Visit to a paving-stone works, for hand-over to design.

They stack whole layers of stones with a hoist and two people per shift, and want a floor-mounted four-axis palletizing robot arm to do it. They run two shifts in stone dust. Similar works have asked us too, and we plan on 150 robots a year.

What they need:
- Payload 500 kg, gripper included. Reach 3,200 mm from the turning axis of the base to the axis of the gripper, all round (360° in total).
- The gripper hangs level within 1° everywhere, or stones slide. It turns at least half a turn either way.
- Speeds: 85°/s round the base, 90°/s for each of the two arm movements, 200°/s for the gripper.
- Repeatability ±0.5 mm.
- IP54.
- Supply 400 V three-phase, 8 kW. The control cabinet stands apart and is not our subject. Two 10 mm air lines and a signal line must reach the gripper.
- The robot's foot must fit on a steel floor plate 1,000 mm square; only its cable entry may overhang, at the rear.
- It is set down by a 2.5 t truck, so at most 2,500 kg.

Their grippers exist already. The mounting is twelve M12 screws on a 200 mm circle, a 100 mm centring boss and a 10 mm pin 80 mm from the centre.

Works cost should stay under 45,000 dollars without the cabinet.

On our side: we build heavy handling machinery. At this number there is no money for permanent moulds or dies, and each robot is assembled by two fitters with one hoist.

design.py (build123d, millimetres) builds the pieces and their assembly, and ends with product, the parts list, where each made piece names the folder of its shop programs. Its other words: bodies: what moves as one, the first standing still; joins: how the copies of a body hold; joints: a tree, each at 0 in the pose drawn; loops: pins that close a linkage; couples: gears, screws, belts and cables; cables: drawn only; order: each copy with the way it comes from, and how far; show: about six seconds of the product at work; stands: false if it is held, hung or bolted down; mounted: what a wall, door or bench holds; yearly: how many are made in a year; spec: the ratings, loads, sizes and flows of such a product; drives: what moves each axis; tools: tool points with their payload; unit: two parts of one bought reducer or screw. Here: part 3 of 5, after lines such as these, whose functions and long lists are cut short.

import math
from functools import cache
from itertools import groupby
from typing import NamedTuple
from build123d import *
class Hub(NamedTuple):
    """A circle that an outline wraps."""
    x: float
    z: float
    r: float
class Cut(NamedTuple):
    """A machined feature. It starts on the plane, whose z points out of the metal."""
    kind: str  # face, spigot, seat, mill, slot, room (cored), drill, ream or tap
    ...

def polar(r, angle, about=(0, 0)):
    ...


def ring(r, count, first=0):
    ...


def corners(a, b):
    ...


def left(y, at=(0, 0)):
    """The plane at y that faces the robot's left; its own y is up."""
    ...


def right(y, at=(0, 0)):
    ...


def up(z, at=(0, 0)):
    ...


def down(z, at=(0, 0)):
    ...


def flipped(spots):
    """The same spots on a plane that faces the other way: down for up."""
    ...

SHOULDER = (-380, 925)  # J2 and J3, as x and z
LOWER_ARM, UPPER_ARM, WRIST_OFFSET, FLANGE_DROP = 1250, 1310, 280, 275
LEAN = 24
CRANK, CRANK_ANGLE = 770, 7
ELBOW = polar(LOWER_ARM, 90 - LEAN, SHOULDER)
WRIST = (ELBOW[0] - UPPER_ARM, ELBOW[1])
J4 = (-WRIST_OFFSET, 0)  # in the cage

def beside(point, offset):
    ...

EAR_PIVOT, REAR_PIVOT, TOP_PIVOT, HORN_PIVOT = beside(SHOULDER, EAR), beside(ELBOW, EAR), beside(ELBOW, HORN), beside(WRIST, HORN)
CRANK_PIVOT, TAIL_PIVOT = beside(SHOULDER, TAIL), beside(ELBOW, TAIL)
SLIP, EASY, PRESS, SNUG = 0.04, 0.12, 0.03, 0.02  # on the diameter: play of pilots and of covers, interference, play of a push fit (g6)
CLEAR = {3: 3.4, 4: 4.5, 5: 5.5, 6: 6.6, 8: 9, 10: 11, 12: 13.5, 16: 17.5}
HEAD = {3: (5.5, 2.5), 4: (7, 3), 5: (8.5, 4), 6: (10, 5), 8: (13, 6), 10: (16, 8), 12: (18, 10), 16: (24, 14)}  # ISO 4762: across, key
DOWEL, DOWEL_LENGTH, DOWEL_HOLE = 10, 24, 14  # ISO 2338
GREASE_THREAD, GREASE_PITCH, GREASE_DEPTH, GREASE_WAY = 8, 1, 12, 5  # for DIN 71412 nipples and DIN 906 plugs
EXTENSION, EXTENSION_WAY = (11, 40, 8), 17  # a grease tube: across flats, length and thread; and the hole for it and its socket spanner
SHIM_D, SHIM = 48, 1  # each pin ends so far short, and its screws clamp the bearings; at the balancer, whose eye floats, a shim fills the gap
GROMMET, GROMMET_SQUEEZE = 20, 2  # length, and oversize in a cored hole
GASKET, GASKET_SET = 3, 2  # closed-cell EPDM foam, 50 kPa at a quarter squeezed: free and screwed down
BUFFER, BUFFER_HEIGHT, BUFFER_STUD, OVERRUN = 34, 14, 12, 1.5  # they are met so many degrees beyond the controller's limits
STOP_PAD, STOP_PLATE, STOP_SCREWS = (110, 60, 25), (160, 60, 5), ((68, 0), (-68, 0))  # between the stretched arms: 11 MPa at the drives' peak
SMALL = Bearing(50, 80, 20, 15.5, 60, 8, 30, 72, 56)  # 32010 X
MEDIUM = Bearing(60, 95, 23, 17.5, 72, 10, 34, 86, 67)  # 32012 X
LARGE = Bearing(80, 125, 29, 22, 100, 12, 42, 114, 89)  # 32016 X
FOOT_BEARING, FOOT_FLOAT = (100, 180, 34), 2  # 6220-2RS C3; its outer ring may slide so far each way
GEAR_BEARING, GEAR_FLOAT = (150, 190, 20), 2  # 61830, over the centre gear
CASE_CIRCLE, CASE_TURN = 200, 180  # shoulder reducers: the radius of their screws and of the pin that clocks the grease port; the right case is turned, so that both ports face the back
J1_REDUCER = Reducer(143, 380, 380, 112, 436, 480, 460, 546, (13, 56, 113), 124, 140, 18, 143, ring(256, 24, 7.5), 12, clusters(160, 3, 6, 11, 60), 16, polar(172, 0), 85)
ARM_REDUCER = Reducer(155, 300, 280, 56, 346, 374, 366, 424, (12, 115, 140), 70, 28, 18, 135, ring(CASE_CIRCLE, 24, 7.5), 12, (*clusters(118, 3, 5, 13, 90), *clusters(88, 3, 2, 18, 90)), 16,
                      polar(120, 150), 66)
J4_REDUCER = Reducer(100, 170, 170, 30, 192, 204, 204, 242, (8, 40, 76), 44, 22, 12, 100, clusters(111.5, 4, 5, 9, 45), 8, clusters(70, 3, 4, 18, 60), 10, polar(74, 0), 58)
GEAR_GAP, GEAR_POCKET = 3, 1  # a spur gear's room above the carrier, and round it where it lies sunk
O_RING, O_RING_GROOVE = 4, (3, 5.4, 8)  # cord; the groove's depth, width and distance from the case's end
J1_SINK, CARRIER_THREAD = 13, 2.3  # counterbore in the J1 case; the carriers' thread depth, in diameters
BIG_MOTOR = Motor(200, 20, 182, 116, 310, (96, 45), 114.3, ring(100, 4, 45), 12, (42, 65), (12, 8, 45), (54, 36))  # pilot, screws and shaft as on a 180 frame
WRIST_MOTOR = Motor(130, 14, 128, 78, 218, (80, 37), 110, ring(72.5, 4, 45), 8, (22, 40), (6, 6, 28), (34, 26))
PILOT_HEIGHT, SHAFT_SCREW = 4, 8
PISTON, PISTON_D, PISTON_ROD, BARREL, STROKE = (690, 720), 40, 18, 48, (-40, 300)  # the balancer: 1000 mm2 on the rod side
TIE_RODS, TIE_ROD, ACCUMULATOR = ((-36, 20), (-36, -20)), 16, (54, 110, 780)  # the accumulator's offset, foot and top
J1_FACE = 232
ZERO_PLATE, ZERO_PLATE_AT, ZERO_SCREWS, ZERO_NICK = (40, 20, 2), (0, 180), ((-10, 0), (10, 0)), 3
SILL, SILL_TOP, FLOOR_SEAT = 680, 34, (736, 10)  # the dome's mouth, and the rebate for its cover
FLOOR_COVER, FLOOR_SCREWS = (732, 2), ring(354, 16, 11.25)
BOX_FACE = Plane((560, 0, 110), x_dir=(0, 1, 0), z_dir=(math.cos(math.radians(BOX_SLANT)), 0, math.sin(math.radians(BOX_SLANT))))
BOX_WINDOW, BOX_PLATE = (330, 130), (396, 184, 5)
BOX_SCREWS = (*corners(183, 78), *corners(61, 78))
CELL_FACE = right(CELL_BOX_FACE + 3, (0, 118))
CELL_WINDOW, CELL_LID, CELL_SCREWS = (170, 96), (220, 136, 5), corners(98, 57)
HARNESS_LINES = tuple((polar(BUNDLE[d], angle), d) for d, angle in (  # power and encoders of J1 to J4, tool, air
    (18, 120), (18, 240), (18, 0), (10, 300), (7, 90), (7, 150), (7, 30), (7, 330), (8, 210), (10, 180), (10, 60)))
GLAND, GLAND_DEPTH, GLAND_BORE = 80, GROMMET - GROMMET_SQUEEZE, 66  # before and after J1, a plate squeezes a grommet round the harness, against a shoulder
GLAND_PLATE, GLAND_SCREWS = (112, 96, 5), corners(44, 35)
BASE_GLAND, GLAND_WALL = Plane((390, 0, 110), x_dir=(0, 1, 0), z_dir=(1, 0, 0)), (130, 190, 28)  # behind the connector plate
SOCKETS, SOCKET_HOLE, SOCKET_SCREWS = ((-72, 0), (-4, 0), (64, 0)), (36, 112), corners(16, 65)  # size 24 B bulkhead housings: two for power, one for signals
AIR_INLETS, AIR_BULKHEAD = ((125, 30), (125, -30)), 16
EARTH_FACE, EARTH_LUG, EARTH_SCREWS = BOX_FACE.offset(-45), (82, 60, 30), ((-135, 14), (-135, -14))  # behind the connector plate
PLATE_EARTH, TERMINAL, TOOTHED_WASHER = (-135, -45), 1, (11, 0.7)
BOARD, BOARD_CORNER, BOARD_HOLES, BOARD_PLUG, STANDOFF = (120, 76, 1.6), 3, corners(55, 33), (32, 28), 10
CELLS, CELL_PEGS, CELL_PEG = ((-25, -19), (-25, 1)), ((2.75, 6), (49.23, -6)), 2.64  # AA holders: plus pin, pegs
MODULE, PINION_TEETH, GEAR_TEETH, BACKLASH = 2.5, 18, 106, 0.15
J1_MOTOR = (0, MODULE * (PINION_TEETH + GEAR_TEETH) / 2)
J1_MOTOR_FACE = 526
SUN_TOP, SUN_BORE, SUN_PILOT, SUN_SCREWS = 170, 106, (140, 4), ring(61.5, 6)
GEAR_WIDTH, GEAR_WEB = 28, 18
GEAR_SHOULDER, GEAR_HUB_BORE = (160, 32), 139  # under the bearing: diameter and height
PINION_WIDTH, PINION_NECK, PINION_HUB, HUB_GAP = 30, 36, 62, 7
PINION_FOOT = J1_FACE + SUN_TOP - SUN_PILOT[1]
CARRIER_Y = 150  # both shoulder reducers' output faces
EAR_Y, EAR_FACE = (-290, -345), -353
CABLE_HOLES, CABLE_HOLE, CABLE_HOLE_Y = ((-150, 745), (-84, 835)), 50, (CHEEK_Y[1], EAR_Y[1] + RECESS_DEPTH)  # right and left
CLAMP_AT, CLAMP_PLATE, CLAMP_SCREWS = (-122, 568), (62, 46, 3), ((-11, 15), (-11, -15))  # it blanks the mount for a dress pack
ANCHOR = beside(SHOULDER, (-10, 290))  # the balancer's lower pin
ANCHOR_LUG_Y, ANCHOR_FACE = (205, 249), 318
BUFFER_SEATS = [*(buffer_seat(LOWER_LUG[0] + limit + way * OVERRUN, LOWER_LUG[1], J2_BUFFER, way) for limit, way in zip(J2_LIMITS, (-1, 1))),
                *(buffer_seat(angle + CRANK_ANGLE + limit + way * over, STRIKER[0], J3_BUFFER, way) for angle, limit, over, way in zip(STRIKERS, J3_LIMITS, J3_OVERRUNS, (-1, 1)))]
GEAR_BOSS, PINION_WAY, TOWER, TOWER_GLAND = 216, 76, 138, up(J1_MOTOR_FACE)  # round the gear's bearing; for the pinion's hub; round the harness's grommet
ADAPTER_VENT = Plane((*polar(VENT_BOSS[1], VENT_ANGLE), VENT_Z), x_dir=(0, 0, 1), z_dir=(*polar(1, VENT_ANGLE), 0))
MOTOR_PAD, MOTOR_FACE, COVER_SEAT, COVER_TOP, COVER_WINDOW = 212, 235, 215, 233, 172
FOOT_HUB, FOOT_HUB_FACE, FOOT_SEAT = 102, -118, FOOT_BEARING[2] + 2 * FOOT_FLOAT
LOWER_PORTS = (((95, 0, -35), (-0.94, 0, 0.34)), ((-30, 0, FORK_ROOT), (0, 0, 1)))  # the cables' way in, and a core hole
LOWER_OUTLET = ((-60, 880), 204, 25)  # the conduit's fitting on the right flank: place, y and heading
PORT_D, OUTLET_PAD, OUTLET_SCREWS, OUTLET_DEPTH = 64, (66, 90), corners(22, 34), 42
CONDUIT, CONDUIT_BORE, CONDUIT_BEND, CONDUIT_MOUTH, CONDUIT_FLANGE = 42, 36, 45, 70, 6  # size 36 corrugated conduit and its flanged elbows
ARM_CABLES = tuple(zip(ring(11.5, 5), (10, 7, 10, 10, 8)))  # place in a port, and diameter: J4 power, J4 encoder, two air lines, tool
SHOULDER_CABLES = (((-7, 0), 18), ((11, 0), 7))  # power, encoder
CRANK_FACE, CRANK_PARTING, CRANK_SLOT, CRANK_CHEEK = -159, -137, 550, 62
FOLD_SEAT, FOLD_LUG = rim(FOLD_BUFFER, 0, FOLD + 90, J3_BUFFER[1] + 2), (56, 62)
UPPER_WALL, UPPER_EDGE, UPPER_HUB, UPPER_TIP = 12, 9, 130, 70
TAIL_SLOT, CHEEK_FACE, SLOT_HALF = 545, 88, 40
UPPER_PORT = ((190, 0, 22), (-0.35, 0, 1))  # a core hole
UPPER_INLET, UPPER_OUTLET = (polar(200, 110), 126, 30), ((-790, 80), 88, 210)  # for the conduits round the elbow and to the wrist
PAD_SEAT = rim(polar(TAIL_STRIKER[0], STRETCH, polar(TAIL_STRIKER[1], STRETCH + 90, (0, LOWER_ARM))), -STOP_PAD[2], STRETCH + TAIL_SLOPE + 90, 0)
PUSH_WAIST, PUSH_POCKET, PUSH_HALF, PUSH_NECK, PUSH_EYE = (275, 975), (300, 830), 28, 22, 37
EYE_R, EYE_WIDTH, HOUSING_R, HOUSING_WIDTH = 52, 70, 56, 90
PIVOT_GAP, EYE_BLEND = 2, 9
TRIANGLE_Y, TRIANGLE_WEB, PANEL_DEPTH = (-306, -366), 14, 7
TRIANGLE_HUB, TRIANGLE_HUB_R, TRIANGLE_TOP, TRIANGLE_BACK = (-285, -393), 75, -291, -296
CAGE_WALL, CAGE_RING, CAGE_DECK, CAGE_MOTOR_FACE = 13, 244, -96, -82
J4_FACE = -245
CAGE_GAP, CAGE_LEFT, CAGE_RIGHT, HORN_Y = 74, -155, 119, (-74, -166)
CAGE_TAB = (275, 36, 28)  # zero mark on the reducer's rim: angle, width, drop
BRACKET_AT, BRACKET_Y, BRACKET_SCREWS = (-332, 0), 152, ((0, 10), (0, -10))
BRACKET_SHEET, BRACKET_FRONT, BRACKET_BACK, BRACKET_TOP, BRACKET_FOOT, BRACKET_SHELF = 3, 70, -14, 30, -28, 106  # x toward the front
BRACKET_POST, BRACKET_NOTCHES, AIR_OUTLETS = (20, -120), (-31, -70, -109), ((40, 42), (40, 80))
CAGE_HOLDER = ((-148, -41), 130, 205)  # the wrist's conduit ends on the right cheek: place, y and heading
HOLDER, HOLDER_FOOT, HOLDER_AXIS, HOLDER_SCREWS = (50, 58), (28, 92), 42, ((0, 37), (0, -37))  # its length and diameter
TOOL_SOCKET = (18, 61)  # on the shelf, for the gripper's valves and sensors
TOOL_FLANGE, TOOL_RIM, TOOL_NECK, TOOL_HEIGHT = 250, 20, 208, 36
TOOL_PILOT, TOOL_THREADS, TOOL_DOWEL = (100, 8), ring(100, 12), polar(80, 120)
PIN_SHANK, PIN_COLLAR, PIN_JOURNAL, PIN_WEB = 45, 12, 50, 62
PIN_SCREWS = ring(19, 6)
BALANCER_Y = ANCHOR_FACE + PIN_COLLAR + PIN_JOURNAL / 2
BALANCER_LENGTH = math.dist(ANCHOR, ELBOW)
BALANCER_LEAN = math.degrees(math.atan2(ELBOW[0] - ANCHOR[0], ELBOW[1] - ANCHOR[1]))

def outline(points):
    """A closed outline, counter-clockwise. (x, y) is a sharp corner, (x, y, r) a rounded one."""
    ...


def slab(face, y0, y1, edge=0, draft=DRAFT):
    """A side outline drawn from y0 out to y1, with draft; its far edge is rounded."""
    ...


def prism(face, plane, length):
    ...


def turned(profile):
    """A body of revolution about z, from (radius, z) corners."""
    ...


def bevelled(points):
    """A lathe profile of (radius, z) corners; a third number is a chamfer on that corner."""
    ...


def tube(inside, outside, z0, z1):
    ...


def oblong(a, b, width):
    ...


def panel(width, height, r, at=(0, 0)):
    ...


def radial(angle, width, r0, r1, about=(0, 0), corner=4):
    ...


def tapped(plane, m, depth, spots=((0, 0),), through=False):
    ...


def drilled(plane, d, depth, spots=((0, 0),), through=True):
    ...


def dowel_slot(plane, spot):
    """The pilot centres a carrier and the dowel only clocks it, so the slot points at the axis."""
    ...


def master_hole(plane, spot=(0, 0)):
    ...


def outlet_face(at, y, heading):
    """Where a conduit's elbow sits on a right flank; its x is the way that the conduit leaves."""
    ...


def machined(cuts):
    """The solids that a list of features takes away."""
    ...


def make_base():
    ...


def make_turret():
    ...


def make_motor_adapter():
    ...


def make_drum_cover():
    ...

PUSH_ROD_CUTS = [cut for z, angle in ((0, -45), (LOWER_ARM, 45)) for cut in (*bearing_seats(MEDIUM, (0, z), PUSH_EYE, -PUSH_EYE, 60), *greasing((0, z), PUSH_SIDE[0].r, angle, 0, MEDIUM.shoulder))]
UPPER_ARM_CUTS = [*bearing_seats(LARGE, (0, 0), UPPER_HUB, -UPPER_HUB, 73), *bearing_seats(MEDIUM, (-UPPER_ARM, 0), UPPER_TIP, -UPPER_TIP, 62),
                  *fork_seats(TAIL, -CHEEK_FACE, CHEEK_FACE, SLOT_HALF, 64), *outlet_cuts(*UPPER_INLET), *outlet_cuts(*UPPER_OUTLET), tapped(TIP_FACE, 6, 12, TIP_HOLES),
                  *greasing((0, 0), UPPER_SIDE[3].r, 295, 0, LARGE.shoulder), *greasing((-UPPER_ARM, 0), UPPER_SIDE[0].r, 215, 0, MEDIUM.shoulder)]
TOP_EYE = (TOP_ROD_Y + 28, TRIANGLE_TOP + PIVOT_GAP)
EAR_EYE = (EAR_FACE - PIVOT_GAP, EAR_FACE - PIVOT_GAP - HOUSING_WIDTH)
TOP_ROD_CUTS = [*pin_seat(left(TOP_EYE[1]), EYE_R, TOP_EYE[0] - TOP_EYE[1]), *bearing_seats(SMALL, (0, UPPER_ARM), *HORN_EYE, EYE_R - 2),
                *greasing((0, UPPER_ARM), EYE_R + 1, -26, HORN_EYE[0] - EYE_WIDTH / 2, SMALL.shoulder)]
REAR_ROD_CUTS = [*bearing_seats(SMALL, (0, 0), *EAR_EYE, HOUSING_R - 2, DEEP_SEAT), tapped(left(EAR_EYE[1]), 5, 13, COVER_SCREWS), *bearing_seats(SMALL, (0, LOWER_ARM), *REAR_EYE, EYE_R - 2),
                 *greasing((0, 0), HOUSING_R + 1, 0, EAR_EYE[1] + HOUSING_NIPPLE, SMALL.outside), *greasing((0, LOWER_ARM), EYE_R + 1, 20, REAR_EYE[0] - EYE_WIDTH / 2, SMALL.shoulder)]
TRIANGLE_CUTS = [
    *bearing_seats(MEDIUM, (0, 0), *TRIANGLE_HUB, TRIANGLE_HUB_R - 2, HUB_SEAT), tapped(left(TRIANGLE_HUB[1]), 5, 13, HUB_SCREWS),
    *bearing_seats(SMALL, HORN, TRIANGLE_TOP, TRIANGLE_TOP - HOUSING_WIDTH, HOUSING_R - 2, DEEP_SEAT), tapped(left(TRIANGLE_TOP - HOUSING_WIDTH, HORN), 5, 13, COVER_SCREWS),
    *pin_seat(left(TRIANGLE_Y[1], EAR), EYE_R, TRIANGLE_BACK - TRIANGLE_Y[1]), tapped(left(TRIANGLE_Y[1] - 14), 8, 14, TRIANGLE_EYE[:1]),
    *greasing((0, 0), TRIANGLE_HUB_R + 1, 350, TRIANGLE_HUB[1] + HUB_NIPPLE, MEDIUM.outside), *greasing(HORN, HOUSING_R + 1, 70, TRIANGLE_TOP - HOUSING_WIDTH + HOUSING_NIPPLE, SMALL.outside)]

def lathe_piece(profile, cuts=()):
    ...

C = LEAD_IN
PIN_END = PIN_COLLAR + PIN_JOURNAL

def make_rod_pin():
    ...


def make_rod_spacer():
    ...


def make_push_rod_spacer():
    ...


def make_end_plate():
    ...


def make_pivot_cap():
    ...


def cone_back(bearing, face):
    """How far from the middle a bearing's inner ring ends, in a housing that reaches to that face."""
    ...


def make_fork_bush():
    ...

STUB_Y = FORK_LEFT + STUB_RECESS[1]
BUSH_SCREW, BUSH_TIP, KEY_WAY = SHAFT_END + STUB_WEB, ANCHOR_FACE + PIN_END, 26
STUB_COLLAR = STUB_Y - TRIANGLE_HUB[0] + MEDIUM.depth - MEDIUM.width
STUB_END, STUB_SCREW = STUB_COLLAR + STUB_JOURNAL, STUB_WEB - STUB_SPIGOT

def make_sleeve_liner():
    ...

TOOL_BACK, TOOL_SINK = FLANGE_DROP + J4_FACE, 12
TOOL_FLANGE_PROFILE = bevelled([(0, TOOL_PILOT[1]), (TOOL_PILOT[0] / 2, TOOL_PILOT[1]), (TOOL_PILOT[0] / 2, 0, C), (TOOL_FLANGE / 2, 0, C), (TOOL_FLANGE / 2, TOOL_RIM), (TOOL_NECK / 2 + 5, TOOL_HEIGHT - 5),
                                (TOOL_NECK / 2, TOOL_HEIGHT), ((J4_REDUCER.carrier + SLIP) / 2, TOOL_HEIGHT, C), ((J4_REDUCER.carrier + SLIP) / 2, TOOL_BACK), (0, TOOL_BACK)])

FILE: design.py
TOOL_FLANGE_CUTS = [tapped(down(0), 12, 18, TOOL_THREADS), Cut("ream", down(0), DOWEL, 10, (TOOL_DOWEL,)), Cut("mill", down(0), 17.5, TOOL_SINK, flipped(J4_REDUCER.carrier_holes)),
                    drilled(down(TOOL_SINK), CLEAR[10], TOOL_BACK - TOOL_SINK, flipped(J4_REDUCER.carrier_holes)), *dowel_slot(up(TOOL_BACK), J4_REDUCER.dowel),
                    master_hole(Plane((*polar(TOOL_FLANGE / 2, CAGE_TAB[0]), TOOL_RIM / 2), z_dir=(*polar(1, CAGE_TAB[0]), 0)))]


def make_tool_flange():
    return lathe_piece(TOOL_FLANGE_PROFILE, TOOL_FLANGE_CUTS)


# ================================================================ J1 gears
def tip_radius(teeth):
    return MODULE * (teeth / 2 + 1)


def toothed(teeth, width):
    """A 20 degree involute gear with a tooth on +x."""
    pitch, angle = MODULE * teeth / 2, math.radians(20)
    base, root, tip = pitch * math.cos(angle), pitch - 1.25 * MODULE, tip_radius(teeth)
    involute = lambda a: math.tan(a) - a
    half = lambda r: math.degrees((math.pi * MODULE / 2 - BACKLASH) / 2 / pitch + involute(angle) - involute(math.acos(min(base / r, 1))))
    start, step = max(base, root + 0.5), 360 / teeth
    radii, foot = [start + (tip - start) * k / 4 for k in range(5)], half(start)
    tooth = [Edge.make_three_point_arc(polar(tip, -half(tip)), (tip, 0), polar(tip, half(tip))), Edge.make_line(polar(root, foot), polar(root, step - foot))]
    for side in (1, -1):
        tooth += [Edge.make_spline([Vector(polar(r, side * half(r))) for r in radii]), Edge.make_line(polar(root, side * foot), polar(start, side * foot))]
    return prism(Face(Wire([edge.rotate(Axis.Z, k * step) for k in range(teeth) for edge in tooth])), Plane.XY, width)


RUN_OUT = 6  # the width of the groove at a blind bore's floor, for the keyway's tool and the grinding wheel


def keyway(motor, floor, top):
    """DIN 6885 hub keyway on +x, and the groove that it runs out into."""
    slot = prism(Face.make_rect(keyway_top(motor), motor.key[0]), up(floor, (keyway_top(motor) / 2, 0)), top - floor)
    return slot + tube(0, run_out(motor), floor, floor + RUN_OUT)


def keyway_top(motor):
    return motor.shaft[0] / 2 + 0.41 * motor.key[1]


def run_out(motor):
    return 2 * round(math.hypot(keyway_top(motor), motor.key[0] / 2) + 1)


GEAR_TOP, GEAR_END, GEAR_JOURNAL = SUN_PILOT[1] + GEAR_WEB, GEAR_SHOULDER[1] + GEAR_BEARING[2], GEAR_BEARING[0] + PRESS
GEAR_PILOT = (SUN_PILOT[0] + SLIP) / 2
GEAR_INSIDE = [(GEAR_PILOT + 0.5, 0), (GEAR_PILOT, 0.5), (GEAR_PILOT, SUN_PILOT[1]), (SUN_BORE / 2, SUN_PILOT[1]), (SUN_BORE / 2, GEAR_TOP - C), (SUN_BORE / 2 + C, GEAR_TOP),
               (GEAR_HUB_BORE / 2, GEAR_TOP), (GEAR_HUB_BORE / 2, GEAR_END)]
GEAR_HUB = [(GEAR_SHOULDER[0] / 2, GEAR_WIDTH), (GEAR_SHOULDER[0] / 2, GEAR_SHOULDER[1]), (GEAR_JOURNAL / 2, GEAR_SHOULDER[1]), (GEAR_JOURNAL / 2, GEAR_END - C), (GEAR_JOURNAL / 2 - C, GEAR_END)]
CENTRE_GEAR_CUTS = [drilled(up(GEAR_TOP), CLEAR[8], GEAR_WEB, SUN_SCREWS)]


def make_centre_gear():
    with BuildPart() as gear:
        add([toothed(GEAR_TEETH, GEAR_WIDTH), turned([(0, GEAR_WIDTH), *GEAR_HUB, (0, GEAR_END)])])
        add([turned([(0, 0), *GEAR_INSIDE, (0, GEAR_END)]), *machined(CENTRE_GEAR_CUTS)], mode=Mode.SUBTRACT)
    return gear.part


PINION_FLOOR, PINION_TOP, PINION_SINK = J1_MOTOR_FACE - BIG_MOTOR.shaft[1] - PINION_FOOT, J1_MOTOR_FACE - HUB_GAP - PINION_FOOT, 10
PINION_BORE, PINION_RECESS = BIG_MOTOR.shaft[0] + SNUG, 15
PINION_SHANK = bevelled([(PINION_NECK / 2, PINION_WIDTH), (PINION_NECK / 2, PINION_FLOOR - 7), (PINION_HUB / 2, PINION_FLOOR - 7, C), (PINION_HUB / 2, PINION_TOP, C), (0, PINION_TOP)])


def make_pinion():
    with BuildPart() as pinion:
        add([toothed(PINION_TEETH, PINION_WIDTH), turned([(0, PINION_WIDTH), *PINION_SHANK])])
        add(machined([Cut("seat", up(PINION_TOP), PINION_BORE, PINION_TOP - PINION_FLOOR), Cut("mill", down(0), PINION_RECESS, PINION_SINK), drilled(down(0), CLEAR[8], PINION_TOP)]), mode=Mode.SUBTRACT)
        add(keyway(BIG_MOTOR, PINION_FLOOR, PINION_TOP), mode=Mode.SUBTRACT)
    return pinion.part


# ================================================================ sheet pieces and the board
def sheet_piece(size, corner, holes):
    with BuildPart() as piece:
        with BuildSketch():
            RectangleRounded(*size[:2], corner)
            for spots, shape in holes:
                with Locations(*spots):
                    if isinstance(shape, tuple):
                        RectangleRounded(*shape, 3, mode=Mode.SUBTRACT)
                    else:
                        Circle(shape / 2, mode=Mode.SUBTRACT)
        extrude(amount=size[2])
    return piece.part


SOCKET_SPOTS = tuple(beside(at, spot) for at in SOCKETS for spot in SOCKET_SCREWS)
SOCKET_SCREW, STANDOFF_D = 4, 4.2


def make_connector_plate():
    return sheet_piece(BOX_PLATE, 8, ((BOX_SCREWS, CLEAR[6]), (SOCKETS, SOCKET_HOLE), (SOCKET_SPOTS, SOCKET_SCREW), (AIR_INLETS, AIR_BULKHEAD + 0.5), ((PLATE_EARTH,), 6)))


def make_battery_lid():
    return sheet_piece(CELL_LID, 8, ((CELL_SCREWS, CLEAR[6]), (BOARD_HOLES, STANDOFF_D)))


def make_connector_gasket():
    return sheet_piece((*BOX_PLATE[:2], GASKET), 8, ((BOX_SCREWS, CLEAR[6]), (((0, 0),), (BOX_WINDOW[0] + 10, BOX_WINDOW[1] + 10))))


def make_battery_gasket():
    return sheet_piece((*CELL_LID[:2], GASKET), 8, ((CELL_SCREWS, CLEAR[6]), (((0, 0),), CELL_WINDOW)))


def floor_disc(thickness, bore=0):
    with BuildPart() as disc:
        with BuildSketch():
            Circle(FLOOR_COVER[0] / 2)
            if bore:
                Circle(bore / 2, mode=Mode.SUBTRACT)
            with Locations(*FLOOR_SCREWS):
                Circle(CLEAR[5] / 2, mode=Mode.SUBTRACT)
        extrude(amount=thickness)
    return disc.part


def make_floor_cover():
    return floor_disc(FLOOR_COVER[1])


def make_floor_gasket():
    return floor_disc(GASKET, SILL + 4)


def make_zero_plate():
    top = ZERO_PLATE[1] / 2
    with BuildPart() as mark:
        add(sheet_piece(ZERO_PLATE, 2, ((ZERO_SCREWS, CLEAR[5]),)))
        add(prism(outline([(0, top - ZERO_NICK), (ZERO_NICK, top + 1), (-ZERO_NICK, top + 1)]), Plane.XY, ZERO_PLATE[2]), mode=Mode.SUBTRACT)
    return mark.part


def make_clamp_plate():
    return sheet_piece(CLAMP_PLATE, 4, ((CLAMP_SCREWS, CLEAR[6]),))


def make_gland_plate():
    return sheet_piece(GLAND_PLATE, 12, ((GLAND_SCREWS, CLEAR[6]), (((0, 0),), GLAND_BORE)))


def make_shim():
    with BuildPart() as shim:
        with BuildSketch():
            Circle(SHIM_D / 2)
            Circle(CLEAR[16] / 2, mode=Mode.SUBTRACT)
            with Locations(*PIN_SCREWS):
                Circle(CLEAR[6] / 2, mode=Mode.SUBTRACT)
        extrude(amount=SHIM)
    return shim.part


def make_battery_board():
    return sheet_piece(BOARD, BOARD_CORNER, ((BOARD_HOLES, 3.2), ([beside(cell, peg) for cell in CELLS for peg in CELL_PEGS], CELL_PEG)))


BRACKET_BEND = BRACKET_TOP - 2 * BRACKET_SHEET  # where the bend begins; its inside radius is one thickness


def bracket_web(top):
    """The upright part of the service bracket, with its notched post for the hose ties."""
    width, tip = BRACKET_POST
    with BuildSketch() as web:
        add(outline([(BRACKET_BACK, BRACKET_FOOT, 4), (BRACKET_FRONT - width, BRACKET_FOOT, 3), (BRACKET_FRONT - width, tip, 4), (BRACKET_FRONT, tip, 4), (BRACKET_FRONT, top), (BRACKET_BACK, top)]))
        with Locations(*[(x, y - 6) for y in BRACKET_NOTCHES for x in (BRACKET_FRONT - width, BRACKET_FRONT)]):
            Circle(3.5, mode=Mode.SUBTRACT)
        with Locations(*BRACKET_SCREWS):
            Circle(CLEAR[6] / 2, mode=Mode.SUBTRACT)
    return web.sketch


def make_service_bracket():
    t = BRACKET_SHEET
    shelf = ((BRACKET_BEND, 0), (BRACKET_TOP, 0, 2 * t - 0.01), (BRACKET_TOP, BRACKET_SHELF), (BRACKET_TOP - t, BRACKET_SHELF), (BRACKET_TOP - t, t, t - 0.01), (BRACKET_BEND, t))
    with BuildPart() as bracket:
        extrude(bracket_web(BRACKET_BEND), t, dir=(0, 0, 1))
        add(prism(outline(shelf), Plane.YZ.offset(BRACKET_BACK), BRACKET_FRONT - BRACKET_BACK))
        with Locations(*[Location((x, BRACKET_TOP, z), (90, 0, 0)) for x, z in (*AIR_OUTLETS, TOOL_SOCKET)]):
            Cylinder(AIR_BULKHEAD / 2 + 0.25, 4 * t, mode=Mode.SUBTRACT)
    return bracket.part


# ================================================================ bought: fasteners, bearings and seals
def pegs(spots, d, z0, z1):
    return [Solid.make_cylinder(d / 2, z1 - z0, up(z0, spot)) for spot in spots]


@cache
def make_screw(m, length):
    across, key = HEAD[m]
    with BuildPart() as screw:
        add(turned(bevelled([(0, -length), (m / 2, -length, 0.6), (m / 2, 0), (across / 2, 0), (across / 2, m, m / 10), (0, m)])))
        with BuildSketch(up(m)):
            RegularPolygon(key / 2, 6, major_radius=False)
        extrude(amount=-0.55 * m, mode=Mode.SUBTRACT)
    return screw.part

def make_dowel():
    return turned(bevelled([(0, 0), (DOWEL / 2, 0, 1), (DOWEL / 2, DOWEL_LENGTH, 1), (0, DOWEL_LENGTH)]))


def make_standoff():
    return tube(3, STANDOFF_D, 0, STANDOFF)


def hexagon(flats, z0, z1):
    return prism(outline(ring(flats / math.sqrt(3), 6)), up(z0), z1 - z0)


def make_grease_nipple():
    with BuildPart() as nipple:  # DIN 71412 A
        add(turned(bevelled([(0, -5.5), (GREASE_THREAD / 2, -5.5, 0.6), (GREASE_THREAD / 2, 0), (3, 0), (3, 3), (2.45, 4.4), (2.45, 5.8), (3.25, 6.8), (3.25, 7.9), (1.6, 10.5), (0, 10.5)])))
        with BuildSketch():
            RegularPolygon(4.5, 6, major_radius=False, rotation=30)
        extrude(amount=3)
        add([tube(0, 2.5, -5.5, 3), tube(0, 2, 10, 10.5)], mode=Mode.SUBTRACT)
        with Locations((0, 0, 9.6)):  # the ball that closes it
            Sphere(0.9)
    return nipple.part


def make_drain_plug():
    with BuildPart() as plug:  # DIN 906
        add(turned(bevelled([(0, -8), (GREASE_THREAD / 2, -8, 0.6), (GREASE_THREAD / 2, 0, 0.6), (0, 0)])))
        add(hexagon(4, -4, 0), mode=Mode.SUBTRACT)
    return plug.part


def make_grease_tube():
    flats, length, thread = EXTENSION
    with BuildPart() as extension:
        add([hexagon(flats, 0, length), turned(bevelled([(0, -thread), (GREASE_THREAD / 2, -thread, 0.6), (GREASE_THREAD / 2, 0), (0, 0)]))])
        add([tube(0, 4, -thread, length), tube(0, GREASE_THREAD, length - thread - 2, length)], mode=Mode.SUBTRACT)
    return extension.part


def make_grommet(bore, cables):
    """A slit rubber plug with a hole for each cable, as place and diameter."""
    r, half = (bore + GROMMET_SQUEEZE) / 2, GROMMET / 2
    with BuildPart() as grommet:
        add(turned(bevelled([(0, -half), (r, -half, 2), (r, half, 2), (0, half)])))
        add([hole for spot, d in cables for hole in pegs([spot], d, -half, half)], mode=Mode.SUBTRACT)
    return grommet.part


def make_conduit_elbow():
    """A split, flanged elbow whose collar grips the conduit's ribs."""
    bend, outside = CONDUIT_BEND, CONDUIT + 8
    mouth = Plane((bend, 0, bend + CONDUIT_FLANGE), z_dir=(1, 0, 0))
    with BuildPart() as elbow:
        add(sheet_piece((OUTLET_PAD[0] - 4, OUTLET_PAD[1] - 4, CONDUIT_FLANGE), 8, ((OUTLET_SCREWS, CLEAR[5]), (((0, 0),), CONDUIT_BORE + 2))))
        with BuildSketch(up(CONDUIT_FLANGE)):
            Circle(outside / 2)
            Circle(CONDUIT_BORE / 2 + 1, mode=Mode.SUBTRACT)
        revolve(axis=Axis((bend, 0, CONDUIT_FLANGE), (0, 1, 0)), revolution_arc=90)
        with Locations(mouth):
            add(tube(CONDUIT, outside + 4, 0, CONDUIT_MOUTH - bend))
    return elbow.part


def make_conduit_holder():
    """A split holder that grips the conduit's ribs in one end and a grommet in the other."""
    (length, outside), mouth = HOLDER, Plane.YZ.offset(-HOLDER[0] / 2)
    with BuildPart() as holder:
        add(sheet_piece((*HOLDER_FOOT, CONDUIT_FLANGE), 8, ((HOLDER_SCREWS, CLEAR[6]),)))
        add(prism(outline(((-20, CONDUIT_FLANGE), (20, CONDUIT_FLANGE), Hub(0, HOLDER_AXIS, outside / 2))), mouth, length))
        with Locations(mouth.location * Pos(0, HOLDER_AXIS)):
            add([tube(0, CONDUIT, 0, length), tube(0, CABLE_HOLE, length - GROMMET - 2, length - 2)], mode=Mode.SUBTRACT)
    return holder.part


def make_stop_pad():
    with BuildPart() as pad:  # polyurethane, bonded to a steel plate
        add(sheet_piece(STOP_PLATE, 5, ((STOP_SCREWS, CLEAR[8]),)))
        extrude(up(STOP_PLATE[2]) * panel(*STOP_PAD[:2], 6), STOP_PAD[2] - STOP_PLATE[2])
        fillet(pad.faces().sort_by(Axis.Z)[-1].edges(), 3)
    return pad.part


def make_buffer():  # polyurethane, bonded to a plate with an M8 stud, whose hexagon socket is reached through its middle
    return turned([(0, -BUFFER_STUD), (4, -BUFFER_STUD), (4, 0), (BUFFER / 2, 0), (BUFFER / 2, BUFFER_HEIGHT, 3), (4, BUFFER_HEIGHT), (4, 3), (0, 3)])


def raceway(b, z):
    return b.outside / 2 - 0.2 * (b.outside - b.bore) + z * math.tan(math.radians(15))


def make_cup(b):
    return turned(bevelled([(raceway(b, 0), 0), (b.outside / 2, 0, 1), (b.outside / 2, b.cup), (raceway(b, b.cup), b.cup)]))


def make_cone(b):
    roller = 0.19 * (b.outside - b.bore)
    across = roller / math.cos(math.radians(15))
    low, high, middle = 0.12 * b.width, 0.84 * b.width, 0.46 * b.width
    track = lambda z: raceway(b, z) - across + 0.1
    with BuildPart() as cone:
        add(turned(bevelled([(b.bore / 2, 0), (track(low) + 0.8, 0), (track(low) + 0.8, low), (track(low), low), (track(high), high), (track(high) + 1.2, high), (track(high) + 1.2, b.width), (b.bore / 2, b.width, 1)])))
        with BuildSketch(Plane.XZ):  # the rollers are drawn as one ring
            with Locations((raceway(b, middle) - across / 2 - 0.04, middle)):
                Rectangle(roller, 0.56 * b.width, rotation=-15)
        revolve(axis=Axis.Z)
    return cone.part


def make_lip_seal(shaft, outside, width):
    r, top = shaft / 2, outside / 2
    return turned([(r + 1.8, 0), (top, 0), (top, width), (top - 2, width), (top - 2, 2.4), (r + 3.2, 2.4), (r + 3.2, width - 0.6), (r + 1.6, width - 0.6), (r, 0.74 * width), (r, 0.68 * width), (r + 1.6, 2.4)])


def ball_bearing_outer(size, wall, ball, sealed):
    """With its balls, and its two seals if it has any."""
    bore, outside, width = size
    with BuildPart() as outer:
        add(tube(outside - 2 * wall, outside, 0, width))
        if sealed:
            add([tube(bore + 2 * wall + 0.1, outside - wall, z, z + 1.5) for z in (1, width - 2.5)])
        with Locations((0, 0, width / 2)):
            Torus((bore + outside) / 4, ball / 2)
    return outer.part


def ball_bearing_inner(size, wall, ball):
    bore, outside, width = size
    with BuildPart() as inner:
        add(tube(bore, bore + 2 * wall, 0, width))
        with Locations((0, 0, width / 2)):
            Torus((bore + outside) / 4, ball / 2 + SLIP, mode=Mode.SUBTRACT)
    return inner.part


FOOT_RINGS, GEAR_RINGS = (FOOT_BEARING, 12, 25.4), (GEAR_BEARING, 6.5, 11)  # sizes, a ring's wall, a ball


def make_o_ring(bore):
    """As it lies stretched in its groove."""
    with BuildPart() as seal:
        Torus(bore / 2 - O_RING_GROOVE[0] + O_RING / 2, O_RING / 2)
    return seal.part


# ================================================================ bought: cycloidal reducers
def gear_angles(r):
    first = math.degrees(math.atan2(r.dowel[1], r.dowel[0]))
    return ring(r.orbit, 3, first)


def pin_ring(r):
    return (r.race + r.carrier) / 2 + 6


def posts(r, grow, z0, z1):
    """The three arcs of the carrier that reach through the discs."""
    rows = [list(row) for _, row in groupby(r.carrier_holes, lambda spot: round(math.hypot(*spot)))]
    with BuildPart() as part:
        for row in rows:
            each = len(row) // 3
            for spots in (row[k * each:(k + 1) * each] for k in range(3)):
                with BuildSketch(up(z0)):
                    if each > 2:
                        SlotArc(Edge.make_three_point_arc(spots[0], spots[1], spots[-1]), 1.9 * r.carrier_screw + grow)
                    else:
                        add(oblong(*spots, 2.1 * r.carrier_screw + grow))
                extrude(amount=z1 - z0)
    return part.part


def case_port(r):
    return Plane(((r.nose if r.port < r.steps[1] else r.flange) / 2, 0, r.port), x_dir=(0, 0, 1), z_dir=(1, 0, 0))


def make_reducer_case(r):
    start, low, high = r.steps
    lip, race, pins, length = r.carrier / 2 + 0.05, r.race / 2, pin_ring(r) / 2, r.length
    depth, width, back = O_RING_GROOVE
    nose, spigot, floor = (r.nose - SLIP) / 2, (r.spigot - SLIP) / 2, r.spigot / 2 - depth
    groove = [(spigot, length - back - width / 2), (floor, length - back - width / 2), (floor, length - back + width / 2), (spigot, length - back + width / 2)]
    with BuildPart() as case:
        add(turned(bevelled([(lip, start), (nose, start, C), (nose, low), (r.flange / 2, low, C), (r.flange / 2, high, C), (spigot, high), *groove, (spigot, length, C),
                             (race, length), (race, 0.7 * length), (pins, 0.7 * length), (pins, 0.3 * length), (race, 0.3 * length), (race, 0.15 * length), (lip, 0.15 * length)])))
        add(pegs(r.case_holes, CLEAR[r.case_screw], low, high), mode=Mode.SUBTRACT)
        add(machined([drilled(case_port(r), GREASE_WAY, r.flange / 2 - pins + 1), drilled(case_port(r), GREASE_THREAD, GREASE_DEPTH)]), mode=Mode.SUBTRACT)
        if r is ARM_REDUCER:
            add(pegs([(CASE_CIRCLE, 0)], DOWEL + 1, low, low + DOWEL_HOLE), mode=Mode.SUBTRACT)
        if r is J1_REDUCER:
            add(pegs(r.case_holes, 19.5, low, low + J1_SINK), mode=Mode.SUBTRACT)
        if r is J4_REDUCER:
            add(prism(radial(CAGE_TAB[0], CAGE_TAB[1], r.flange / 2 - 12, r.flange / 2 - 1), up(low - CAGE_TAB[2]), CAGE_TAB[2] + 1))
            tab = Plane((*polar(r.flange / 2 - 1, CAGE_TAB[0]), low - CAGE_TAB[2]), x_dir=(*polar(1, CAGE_TAB[0] + 90), 0), z_dir=(*polar(1, CAGE_TAB[0]), 0))
            add([prism(outline([(-ZERO_NICK, -1), (ZERO_NICK, -1), (0, 2 * ZERO_NICK)]), tab.offset(-12), 13), *machined([master_hole(tab, (0, 16))])], mode=Mode.SUBTRACT)
    return case.part


def make_reducer_carrier(r):
    pilot, start = (r.pilot - SLIP) / 2, r.steps[0]
    with BuildPart() as carrier:
        add(turned(bevelled([(r.bore / 2, 0, 2), (pilot, 0, C), (pilot, start), (r.carrier / 2, start), (r.carrier / 2, 0.3 * r.length), (r.bore / 2, 0.3 * r.length)])))
        add([tube(r.bore, r.carrier, 0.7 * r.length, r.length), posts(r, 0, 0.3 * r.length, 0.7 * r.length)])
        add([*pegs(gear_angles(r), 0.1 * r.carrier, 0.1 * r.length, r.length), *pegs([r.dowel], DOWEL, 0, DOWEL_LENGTH / 2)], mode=Mode.SUBTRACT)
        if r is ARM_REDUCER:
            add([*pegs(r.carrier_holes, CLEAR[r.carrier_screw], 0, r.length), *pegs(gear_angles(r), 2 * (r.orbit + GEAR_POCKET) - r.sun, r.gear_floor, r.length)], mode=Mode.SUBTRACT)
        else:
            add(pegs(r.carrier_holes, r.carrier_screw, 0, CARRIER_THREAD * r.carrier_screw), mode=Mode.SUBTRACT)
    return carrier.part


def make_main_bearing(r):
    inside, outside, width = r.carrier, r.race - 0.1, 0.15 * r.length - 0.1
    wall = 0.22 * (outside - inside)
    with BuildPart() as bearing:
        add([tube(inside, inside + wall, 0, width), tube(outside - wall, outside, 0, width)])
        with Locations((0, 0, width / 2)):
            Torus((inside + outside) / 4, min(0.19 * (outside - inside), 0.45 * width))
    return bearing.part


def make_cycloid_disc(r):
    thick = 0.19 * r.length
    with BuildPart() as disc:
        add(tube(r.bore + 4, pin_ring(r) - 2, 0, thick))
        add([posts(r, 4, 0, thick), *pegs(gear_angles(r), 0.17 * r.carrier, 0, thick)], mode=Mode.SUBTRACT)
    return disc.part


def make_eccentric_shaft(r):
    """With its spur gear, drawn to the pitch circle."""
    shaft, cam, gear, length, foot = 0.05 * r.carrier, 0.085 * r.carrier, r.orbit - r.sun / 2 - 0.2, r.length, r.gear_floor + GEAR_GAP
    return turned([(0, 0.1 * length), (shaft, 0.1 * length), (shaft, 0.305 * length), (cam, 0.305 * length), (cam, 0.695 * length), (shaft, 0.695 * length), (shaft, foot),
                   (gear, foot), (gear, foot + r.gear), (0, foot + r.gear)])


def make_input_gear(r, motor, face):
    floor, teeth, hub = face - motor.shaft[1], r.gear_floor + r.gear + 2 * GEAR_GAP, 0.74 * motor.shaft[0] + 1
    with BuildPart() as gear:
        add(turned(bevelled([(CLEAR[SHAFT_SCREW] / 2, r.gear_floor), (r.sun / 2, r.gear_floor, C), (r.sun / 2, teeth), (hub, teeth, C), (hub, face - HUB_GAP, C), ((motor.shaft[0] + SNUG) / 2, face - HUB_GAP, C),
                             ((motor.shaft[0] + SNUG) / 2, floor), (CLEAR[SHAFT_SCREW] / 2, floor)])))
        add(keyway(motor, floor, face), mode=Mode.SUBTRACT)
    return gear.part


def make_sun_gear():
    r, collar = J1_REDUCER, 0.7 * J1_REDUCER.length - 0.1
    with BuildPart() as sun:
        add(turned(bevelled([(SUN_BORE / 2, collar - 5), (r.bore / 2 + 1.8, collar - 5), (r.bore / 2 + 1.8, collar), (r.bore / 2 - 0.05, collar),
                             (r.bore / 2 - 0.05, r.length + 0.1), (r.sun / 2, r.length + 0.1), (r.sun / 2, SUN_TOP, 0.5), (SUN_BORE / 2, SUN_TOP)])))
        add(pegs(SUN_SCREWS, 8, SUN_TOP - 16, SUN_TOP), mode=Mode.SUBTRACT)
    return sun.part


# ================================================================ bought: servo motors
def motor_sizes(m):
    """Stator outside, air gap, bearing bore, outside and width."""
    return 0.82 * m.flange, 0.5 * m.flange, m.shaft[0] + 3, 0.42 * m.flange, 0.1 * m.flange


def make_motor_frame(m):
    stator, _, _, race, width = motor_sizes(m)
    length, (cap, cap_length), (box, barrel) = m.length, m.cap, m.plug
    with BuildPart() as frame:
        add([prism(panel(m.flange, m.flange, 0.07 * m.flange), up(0), m.plate), tube(0, m.pilot - SNUG, -PILOT_HEIGHT, 0)])
        for z0, z1, less in ((m.plate, 0.15 * length, 0), (0.15 * length, 0.86 * length, 3), (0.86 * length, length, 0)):  # end shields and the stack between them
            with BuildSketch(up(z0)):
                Rectangle(m.body - less, m.body - less)
                with Locations(*corners(m.body / 2, m.body / 2)):
                    RectangleRounded(m.body - m.flat + less, m.body - m.flat + less, 0.1 * m.flange, mode=Mode.SUBTRACT)
            extrude(amount=z1 - z0)
        with BuildSketch(up(length)):
            RectangleRounded(cap, cap, 0.14 * cap)
        extrude(amount=cap_length, taper=2)
        fillet(frame.faces().sort_by(Axis.Z)[-1].edges(), 4)
        with Locations(power_socket(m).offset(-0.48 * box - 0.6 * box)):
            Box(box, box, 0.6 * box + 3, align=(Align.CENTER, Align.CENTER, Align.MIN))
            Cylinder(barrel / 2, 1.08 * box, align=(Align.CENTER, Align.CENTER, Align.MIN))
        with Locations(encoder_socket(m)):
            Cylinder(10, 24, align=(Align.CENTER, Align.CENTER, Align.MAX))
        add(turned([(0, -PILOT_HEIGHT), (m.shaft[0] / 2 + 1.55, -PILOT_HEIGHT), (m.shaft[0] / 2 + 1.55, 4), (race / 2, 4), (race / 2, 8 + width), (stator / 2, 8 + width), (stator / 2, 0.68 * length),
                    (race / 2, 0.68 * length), (race / 2, 0.78 * length), (0.45 * stator, 0.78 * length), (0.45 * stator, length - 8), (12, length - 8), (12, length), (cap / 2 - 6, length),
                    (cap / 2 - 6, length + cap_length - 4), (0, length + cap_length - 4)]), mode=Mode.SUBTRACT)
        add(pegs(m.screws, CLEAR[m.screw], 0, m.plate), mode=Mode.SUBTRACT)
    return frame.part


def power_socket(m):
    """The mouth of the plug for power and brake, under the motor's back."""
    return Plane((0, -m.body / 2 - 1.08 * m.plug[0] + 3, 0.88 * m.length), x_dir=(1, 0, 0), z_dir=(0, -1, 0))


def encoder_socket(m):
    return Plane((0, -m.cap[0] / 2 - 20, m.length + 0.45 * m.cap[1]), x_dir=(1, 0, 0), z_dir=(0, -1, 0))


def make_stator(m):
    outside, gap = motor_sizes(m)[:2]
    a, b, c, d = (k * m.length for k in (0.15, 0.22, 0.58, 0.65))
    r0, r1 = gap / 2 + 0.6, outside / 2
    return turned([(r0 + 4, a, 5), (r1 - 6, a, 5), (r1 - 6, b), (r1, b), (r1, c), (r1 - 6, c), (r1 - 6, d, 5), (r0 + 4, d, 5), (r0 + 4, c), (r0, c), (r0, b), (r0 + 4, b)])


def make_rotor(m):
    _, gap, seat, _, _ = motor_sizes(m)
    (shaft, out), (width, height, long), length = m.shaft, m.key, m.length
    with BuildPart() as rotor:
        add(turned(bevelled([(0, -out + 22), (SHAFT_SCREW / 2, -out + 22), (SHAFT_SCREW / 2, -out), (shaft / 2, -out, C), (shaft / 2, -PILOT_HEIGHT - 1), (seat / 2, -PILOT_HEIGHT - 1), (seat / 2, 0.22 * length),
                             (gap / 2, 0.22 * length), (gap / 2, 0.58 * length), (seat / 2, 0.58 * length), (seat / 2, length - 12), (5, length - 12), (5, length + 18), (0, length + 18)])))
        with BuildSketch(Plane.YZ.offset(shaft / 2 - 0.6 * height)):  # its key
            with Locations((0, -out + 5 + long / 2)):
                SlotOverall(long, width - SLIP, rotation=90)
        extrude(amount=height - 0.2)
    return rotor.part


def make_motor_bearing(m):
    _, _, bore, outside, width = motor_sizes(m)
    wall = 0.25 * (outside - bore)
    with BuildPart() as bearing:
        add([tube(bore + 0.06, bore + wall, 0, width), tube(outside - wall, outside, 0, width)])
        with Locations((0, 0, width / 2)):
            Torus((bore + outside) / 4, min(0.17 * (outside - bore), 0.42 * width))
    return bearing.part


def make_brake(m):
    """Coil housing, armature, lining and end plate."""
    stator, _, seat, _, _ = motor_sizes(m)
    a, b, r0, r1 = 0.78 * m.length, m.length - 14, seat / 2 + 0.5, 0.43 * stator
    return turned([(r0, a), (r1, a), (r1, b - 18), (r1 - 3, b - 18), (r1 - 3, b - 17), (r1, b - 17), (r1, b - 11), (r1 - 10, b - 11), (r1 - 10, b - 5), (r1, b - 5), (r1, b), (r0, b)])


def make_encoder(m):
    r, z = m.cap[0] / 2 - 12, m.length
    return turned([(5.05, z), (r, z), (r, z + 20), (r - 4, z + 20), (r - 4, z + 24), (r, z + 24), (r, z + 25.6), (0, z + 25.6), (0, z + 19), (5.05, z + 19)])


# ================================================================ bought: balancer and connectors
def balancer_eye(z, r):
    """An eye with its spherical plain bearing, across y."""
    with BuildPart(left(0, (0, z))) as part:
        Cylinder(r, 40)
        Cylinder(31, PIN_JOURNAL - EASY)
    return part.part


def make_balancer_rod():
    with BuildPart() as rod:
        add([balancer_eye(0, 46), turned([(0, 30), (19, 30), (19, 84), (PISTON_ROD / 2, 84), (PISTON_ROD / 2, PISTON[0]), (PISTON_D / 2 - 0.04, PISTON[0]), (PISTON_D / 2 - 0.04, PISTON[1]), (0, PISTON[1])])])
        with Locations(left(0)):
            Cylinder(SMALL.bore / 2 + SLIP, 60, mode=Mode.SUBTRACT)
    return rod.part


def make_balancer_cylinder():
    top = BALANCER_LENGTH
    with BuildPart() as cylinder:
        add([tube(72, 86, 88, 206), prism(panel(136, 90, 8, (17, 0)), up(205), 42), tube(0, BARREL, 246, top - 90), prism(panel(88, 58, 6, (-12, 0)), up(top - 96), 30)])
        add([balancer_eye(top, 42), slab(outline([(-28, top - 67), (28, top - 67), (38, top - 10), (-38, top - 10)]), -19, 19, draft=0)])
        add([*pegs(TIE_RODS, TIE_ROD, 246, top - 95), *pegs([(-36, 32), (-36, -32)], 22, 186, 206)])  # tie rods and nuts
        with Locations(Plane((-31, 0, top - 54), z_dir=(-1, 0, 0))):  # the sunk screw that locks the upper eye
            add([tube(15, 20, -5, 5), hexagon(8, -5, 5)], mode=Mode.SUBTRACT)
        offset, foot, head = ACCUMULATOR
        with Locations((offset, 0, 0)):  # nitrogen accumulator
            add(turned([(0, foot), (28, foot, 12), (28, head, 24), (0, head)]) - turned([(0, 256), (22, 256), (22, head - 8, 18), (0, head - 8)]))
        add(tube(0, 72, 88, 205), mode=Mode.SUBTRACT)
        with Locations(Plane((-46, 0, 272), z_dir=(-1, 0, 0))):  # pressure gauge
            add(turned([(0, 0), (31, 0), (31, 30, 3), (0, 30)]))
        add([Solid.make_cylinder(10, 24, right(26, (-60, 262))), prism(panel(26, 30, 3, (-40, 0)), up(246), 26)])
        add([tube(0, PISTON_ROD + 0.08, 200, PISTON[0] - STROKE[1]), tube(0, PISTON_D, PISTON[0] - STROKE[1], PISTON[1] - STROKE[0])], mode=Mode.SUBTRACT)
        with Locations(left(0, (0, top))):
            Cylinder(SMALL.bore / 2 + SLIP, 60, mode=Mode.SUBTRACT)
    return cylinder.part


def make_socket():
    with BuildPart() as socket:  # size 24 B bulkhead housing with its insert
        add([prism(panel(43, 140, 4), up(0), 5), prism(panel(43, 111, 4), up(5), 24), prism(panel(33, 104, 2), up(-16), 16)])
        add([prism(panel(35, 104, 2), up(14), 15), *pegs(SOCKET_SCREWS, CLEAR[SOCKET_SCREW], 0, 5)], mode=Mode.SUBTRACT)
    return socket.part


TOOL_SOCKET_BACK = 16


def make_tool_socket():
    with BuildPart() as socket:  # M16 panel socket; its cable enters from above, the gripper's plug from below
        add([tube(0, AIR_BULKHEAD, -20, 0), hexagon(20, 0, 4), tube(0, 14, 4, TOOL_SOCKET_BACK)])
        add(tube(0, 12, -20, -12), mode=Mode.SUBTRACT)
    return socket.part


ELBOW_MOUTH = (26, 30)  # out to the side, and up


def make_air_elbow():
    out, height = ELBOW_MOUTH
    with BuildPart() as elbow:  # bulkhead push-in elbow for 10 mm tube
        add([turned([(0, -30), (7.5, -30), (7.5, -22), (AIR_BULKHEAD / 2, -22), (AIR_BULKHEAD / 2, 0), (7, 0), (7, 26), (0, 26)]), hexagon(20, 0, 8)])
        with Locations((0, 0, height)):
            Sphere(9.5)
        add(Solid.make_cylinder(8.5, out, Plane((0, 0, height), z_dir=(-1, 0, 0))))
        add([tube(0, 10, -30, -12), Solid.make_cylinder(5, out - 10, Plane((-10, 0, height), z_dir=(-1, 0, 0)))], mode=Mode.SUBTRACT)
    return elbow.part


TERMINAL_MOUTH = (20, 0, 3.6)


def make_ring_terminal():
    with BuildPart() as terminal:  # DIN 46234, 6 - 10
        add(prism(outline((Hub(0, 0, 5.5), Hub(14, 0, 3))), Plane.XY, TERMINAL))
        add(Solid.make_cylinder(3.4, 10, Plane((10, 0, TERMINAL_MOUTH[2]), z_dir=(1, 0, 0))))
        add(tube(0, CLEAR[6], 0, TERMINAL), mode=Mode.SUBTRACT)
    return terminal.part


def make_toothed_washer():
    return tube(6.4, TOOTHED_WASHER[0], 0, TOOTHED_WASHER[1])  # DIN 6798 A, pressed flat


def make_lock_nut():
    return hexagon(20, 0, 6) - tube(0, AIR_BULKHEAD, 0, 6)


# ================================================================ places
def link(at, angle=0):
    """The place of a link that is drawn about one of its pivots, turned backward by the angle."""
    return Location((at[0], 0, at[1]), (0, angle, 0))


def on(place, z=0, spots=((0, 0),), flip=False):
    """Places at spots on a frame, z along it; flipped ones face the other way."""
    frame = place.location if isinstance(place, Plane) else place
    return [frame * Location((*spot, z), (180 * flip, 0, 0)) for spot in spots]


def back_to_back(place, z0, z1):
    return on(place, z0, flip=True) + on(place, z1)


def face_to_face(place, z0, z1):
    return on(place, z0) + on(place, z1, flip=True)


def course(at, heading):
    """A place on the cables' way; its z is their heading, and its y stays across the arm."""
    return Plane(at, x_dir=(0, 0, 1) if heading[1] else (heading[2], 0, -heading[0]), z_dir=heading).location


HERE = Location()
LOWER_AT, CRANK_AT, UPPER_AT, CAGE_AT = link(SHOULDER, LEAN), link(SHOULDER, -CRANK_ANGLE), link(ELBOW), link(WRIST)
PUSH_AT, REAR_AT, TOP_AT = link(CRANK_PIVOT, LEAN), link(EAR_PIVOT, LEAN), link(TOP_PIVOT, -90)
BALANCER_AT = Location((ANCHOR[0], BALANCER_Y, ANCHOR[1]), (0, BALANCER_LEAN, 0))
J1_AT, J1_DRIVE = up(J1_FACE).location, Plane((*J1_MOTOR, J1_MOTOR_FACE), x_dir=(0, 1, 0), z_dir=(0, 0, 1)).location
DRUMS = [right(CARRIER_Y, SHOULDER).location, left(-CARRIER_Y, SHOULDER).location]  # J2, J3
CASES = [DRUMS[0] * Rot(0, 0, CASE_TURN), DRUMS[1]]
CARRIERS = [LOWER_AT * right(CARRIER_Y).location, CRANK_AT * left(-CARRIER_Y).location]
J4_AT, TOOL_AT = CAGE_AT * up(J4_FACE, J4).location, CAGE_AT * up(-FLANGE_DROP, J4).location
J4_INPUT = J4_AT * Rot(0, 0, 180)  # the motor's sockets face the cage's open right side
J4_MOTOR_FACE = CAGE_MOTOR_FACE - J4_FACE
BIG_MOTORS, J4_DRIVE = [J1_DRIVE, *(drum * Pos(0, 0, MOTOR_FACE) for drum in DRUMS)], J4_INPUT * Pos(0, 0, J4_MOTOR_FACE)
ROD_PINS = [left(HORN_Y[1], HORN_PIVOT), left(TOP_EYE[1], TOP_PIVOT), left(TRIANGLE_Y[1], REAR_PIVOT), left(EAR_FACE, EAR_PIVOT), right(ANCHOR_FACE, ANCHOR)]
FORKS = [CRANK_AT * left(0, (CRANK, 0)).location, left(0, TAIL_PIVOT).location, left(0, WRIST).location]
FORK_HALVES, FORK_FACES = (PUSH_EYE, PUSH_EYE, UPPER_TIP), (CRANK_CHEEK, CHEEK_FACE, -CAGE_LEFT)
ELBOW_LEFT, ELBOW_RIGHT, STUB_AT = left(0, ELBOW).location, right(0, ELBOW).location, LOWER_AT * left(STUB_Y, (0, LOWER_ARM)).location
FOOT_AT = LOWER_AT * right(FOOT_HUB_FACE + FOOT_FLOAT).location
END_PLATES = [*on(ROD_PINS[1], PIN_END), *on(ROD_PINS[3], PIN_END), *on(ROD_PINS[4], PIN_END), *on(STUB_AT, STUB_END), *on(ELBOW_RIGHT, BUSH_TIP)]
COVERS = [left(TRIANGLE_TOP - HOUSING_WIDTH, TOP_PIVOT).location, REAR_AT * left(EAR_EYE[1]).location, left(TRIANGLE_HUB[1], ELBOW).location]
BRACKET_PLACE = CAGE_AT * right(BRACKET_Y, BRACKET_AT).location
PLATE_AT, LID_AT, FLOOR_AT = BOX_FACE.offset(GASKET_SET), CELL_FACE.offset(GASKET_SET), down(FLOOR_SEAT[1])
*AIR_SHELF, TOOL_SOCKET_AT = (BRACKET_PLACE * Location((x, BRACKET_TOP, z), (-90, 0, 0)) for x, z in (*AIR_OUTLETS, TOOL_SOCKET))
AIR_PLACES = [*AIR_SHELF, *(place * Rot(0, 0, 180) for place in on(PLATE_AT, BOX_PLATE[2], AIR_INLETS))]
EARTH_PLACES = [*on(EARTH_FACE, 0, EARTH_SCREWS), *on(PLATE_AT, 0, [PLATE_EARTH], flip=True)]
OUTLETS = [LOWER_AT * outlet_face(*LOWER_OUTLET).location, *(UPPER_AT * outlet_face(*outlet).location for outlet in (UPPER_INLET, UPPER_OUTLET))]
OUTLET_GROMMET, HOLDER_AT, PAD_AT = -GROMMET / 2 - 2, CAGE_AT * outlet_face(*CAGE_HOLDER).location, LOWER_AT * PAD_SEAT.location
HOLDER_GROMMET = HOLDER_AT * Plane((HOLDER[0] / 2 + OUTLET_GROMMET, 0, HOLDER_AXIS), x_dir=(0, 0, -1), z_dir=(1, 0, 0)).location
GLANDS = [BASE_GLAND, TOWER_GLAND]
BASE_CLAMP, TOWER_CLAMP = (Plane(gland.offset(GROMMET / 2 - GLAND_DEPTH).origin, x_dir=x, z_dir=z) for gland, x, z in zip(GLANDS, ((0, 0, 1), (0, -1, 0)), ((-1, 0, 0), (0, 0, 1))))
BUFFER_PLACES = [*(seat.location for seat in BUFFER_SEATS), CRANK_AT * FOLD_SEAT.location]

LINK_NIPPLES = [place * cut.plane.location for place, cuts in ((PUSH_AT, PUSH_ROD_CUTS), (UPPER_AT, UPPER_ARM_CUTS), (UPPER_AT, TRIANGLE_CUTS), (REAR_AT, REAR_ROD_CUTS), (TOP_AT, TOP_ROD_CUTS))
                for cut in cuts if cut.fine]
FOOT_PORT, CROTCH_PORT, TAIL_PORT = (arm * course(*opening) * Pos(0, 0, to_wall) for arm, opening, to_wall in zip((LOWER_AT, LOWER_AT, UPPER_AT), (*LOWER_PORTS, UPPER_PORT), (3, -7, 0)))
CHEEK_PORTS = [Plane((x, y, z), x_dir=(1, 0, 0), z_dir=(0, y, 0)).offset(-GROMMET / 2).location for (x, z), y in zip(CABLE_HOLES, CABLE_HOLE_Y)]
GREASE_TUBES = [*(place * case_port(ARM_REDUCER).location for place in CASES), *(place * ADAPTER_VENT.location for place in DRUMS)]  # in, and out
TUBE_MOUTHS = [on(place, EXTENSION[1])[0] for place in GREASE_TUBES]
DRAINS = [J1_AT * case_port(J1_REDUCER).location, *TUBE_MOUTHS[2:], J4_AT * case_port(J4_REDUCER).location]
BOARD_AT = on(LID_AT, CELL_LID[2] - STANDOFF, flip=True)[0]

if __name__ == "__main__":
    rod_pin, end_plate, pivot_cap, fork_bush = make_rod_pin(), make_end_plate(), make_pivot_cap(), make_fork_bush()
    rod_spacer, push_rod_spacer, liner = make_rod_spacer(), make_push_rod_spacer(), make_sleeve_liner()
    adapter, drum_cover, dowel, nipple, standoff = make_motor_adapter(), make_drum_cover(), make_dowel(), make_grease_nipple(), make_standoff()
    socket, air_elbow, lock_nut, drain_plug = make_socket(), make_air_elbow(), make_lock_nut(), make_drain_plug()
    buffer, conduit_elbow, terminal, toothed_washer = make_buffer(), make_conduit_elbow(), make_ring_terminal(), make_toothed_washer()
    gland_plate, grease_tube = make_gland_plate(), make_grease_tube()
    arm_grommet, cheek_grommet, elbow_grommet, harness_grommet, core_plug = (make_grommet(*sizes) for sizes in (
        (PORT_D, ARM_CABLES), (CABLE_HOLE, SHOULDER_CABLES), (CABLE_HOLE, ARM_CABLES), (GLAND, HARNESS_LINES), (PORT_D, ())))
    cup, cone, seal = ({b: make(b) for b in (SMALL, MEDIUM, LARGE)} for make in (make_cup, make_cone, lambda b: make_lip_seal(b.track, b.outside, b.seal)))
    case, carrier, main_bearing, disc, eccentric, o_ring = ({r: make(r) for r in (J1_REDUCER, ARM_REDUCER, J4_REDUCER)} for make in (
        make_reducer_case, make_reducer_carrier, make_main_bearing, make_cycloid_disc, make_eccentric_shaft, lambda r: make_o_ring(r.spigot)))
    frame, stator, rotor, motor_bearing, brake, encoder = ({m: make(m) for m in (BIG_MOTOR, WRIST_MOTOR)} for make in (
        make_motor_frame, make_stator, make_rotor, make_motor_bearing, make_brake, make_encoder))
    arm_input = make_input_gear(ARM_REDUCER, BIG_MOTOR, MOTOR_FACE)

    def pairs(places, r, first, second):
        return [p for place in places for k in (first, second) for p in on(place, k * r.length)]

    def motor_bearings(places, m):
        return [p for place in places for z in (4, 0.69 * m.length) for p in on(place, z)]

    small_seats = [p for pin in ROD_PINS[:4] for p in back_to_back(pin, PIN_COLLAR + SMALL.width, PIN_END - SMALL.width)]
    small_seals = [*(on(pin, PIVOT_GAP + SMALL.seal, flip=True)[0] for pin in ROD_PINS[:4]), *(on(pin, PIVOT_GAP + EYE_WIDTH - SMALL.seal)[0] for pin in ROD_PINS[:4:2])]
    medium_seats = [*(p for fork, half in zip(FORKS, FORK_HALVES) for p in back_to_back(fork, MEDIUM.depth - half, half - MEDIUM.depth)),
                    *back_to_back(STUB_AT, STUB_COLLAR + MEDIUM.width, STUB_END - MEDIUM.width)]
    medium_seals = [*(p for fork, half in zip(FORKS, FORK_HALVES) for p in back_to_back(fork, MEDIUM.seal - half, half - MEDIUM.seal)), *on(ELBOW_LEFT, MEDIUM.seal - TRIANGLE_HUB[0], flip=True)]
    large_seats = back_to_back(ELBOW_LEFT, LARGE.depth - UPPER_HUB, UPPER_HUB - LARGE.depth)
    dowels = [*(on(place, -DOWEL_LENGTH / 2, [r.dowel])[0] for place, r in zip([J1_AT, *CARRIERS, J4_AT], [J1_REDUCER, ARM_REDUCER, ARM_REDUCER, J4_REDUCER])),
              *(on(place, ARM_REDUCER.steps[1] - DOWEL_LENGTH / 2, [(CASE_CIRCLE, 0)])[0] for place in CASES)]
    bushes = [on(fork, -cone_back(MEDIUM, half), flip=True)[0] for fork, half in zip(FORKS, FORK_HALVES)]

    assembly = Compound(children=[
        HERE * make_base(),  # Base-1
        HERE * make_turret(),  # Turret-1
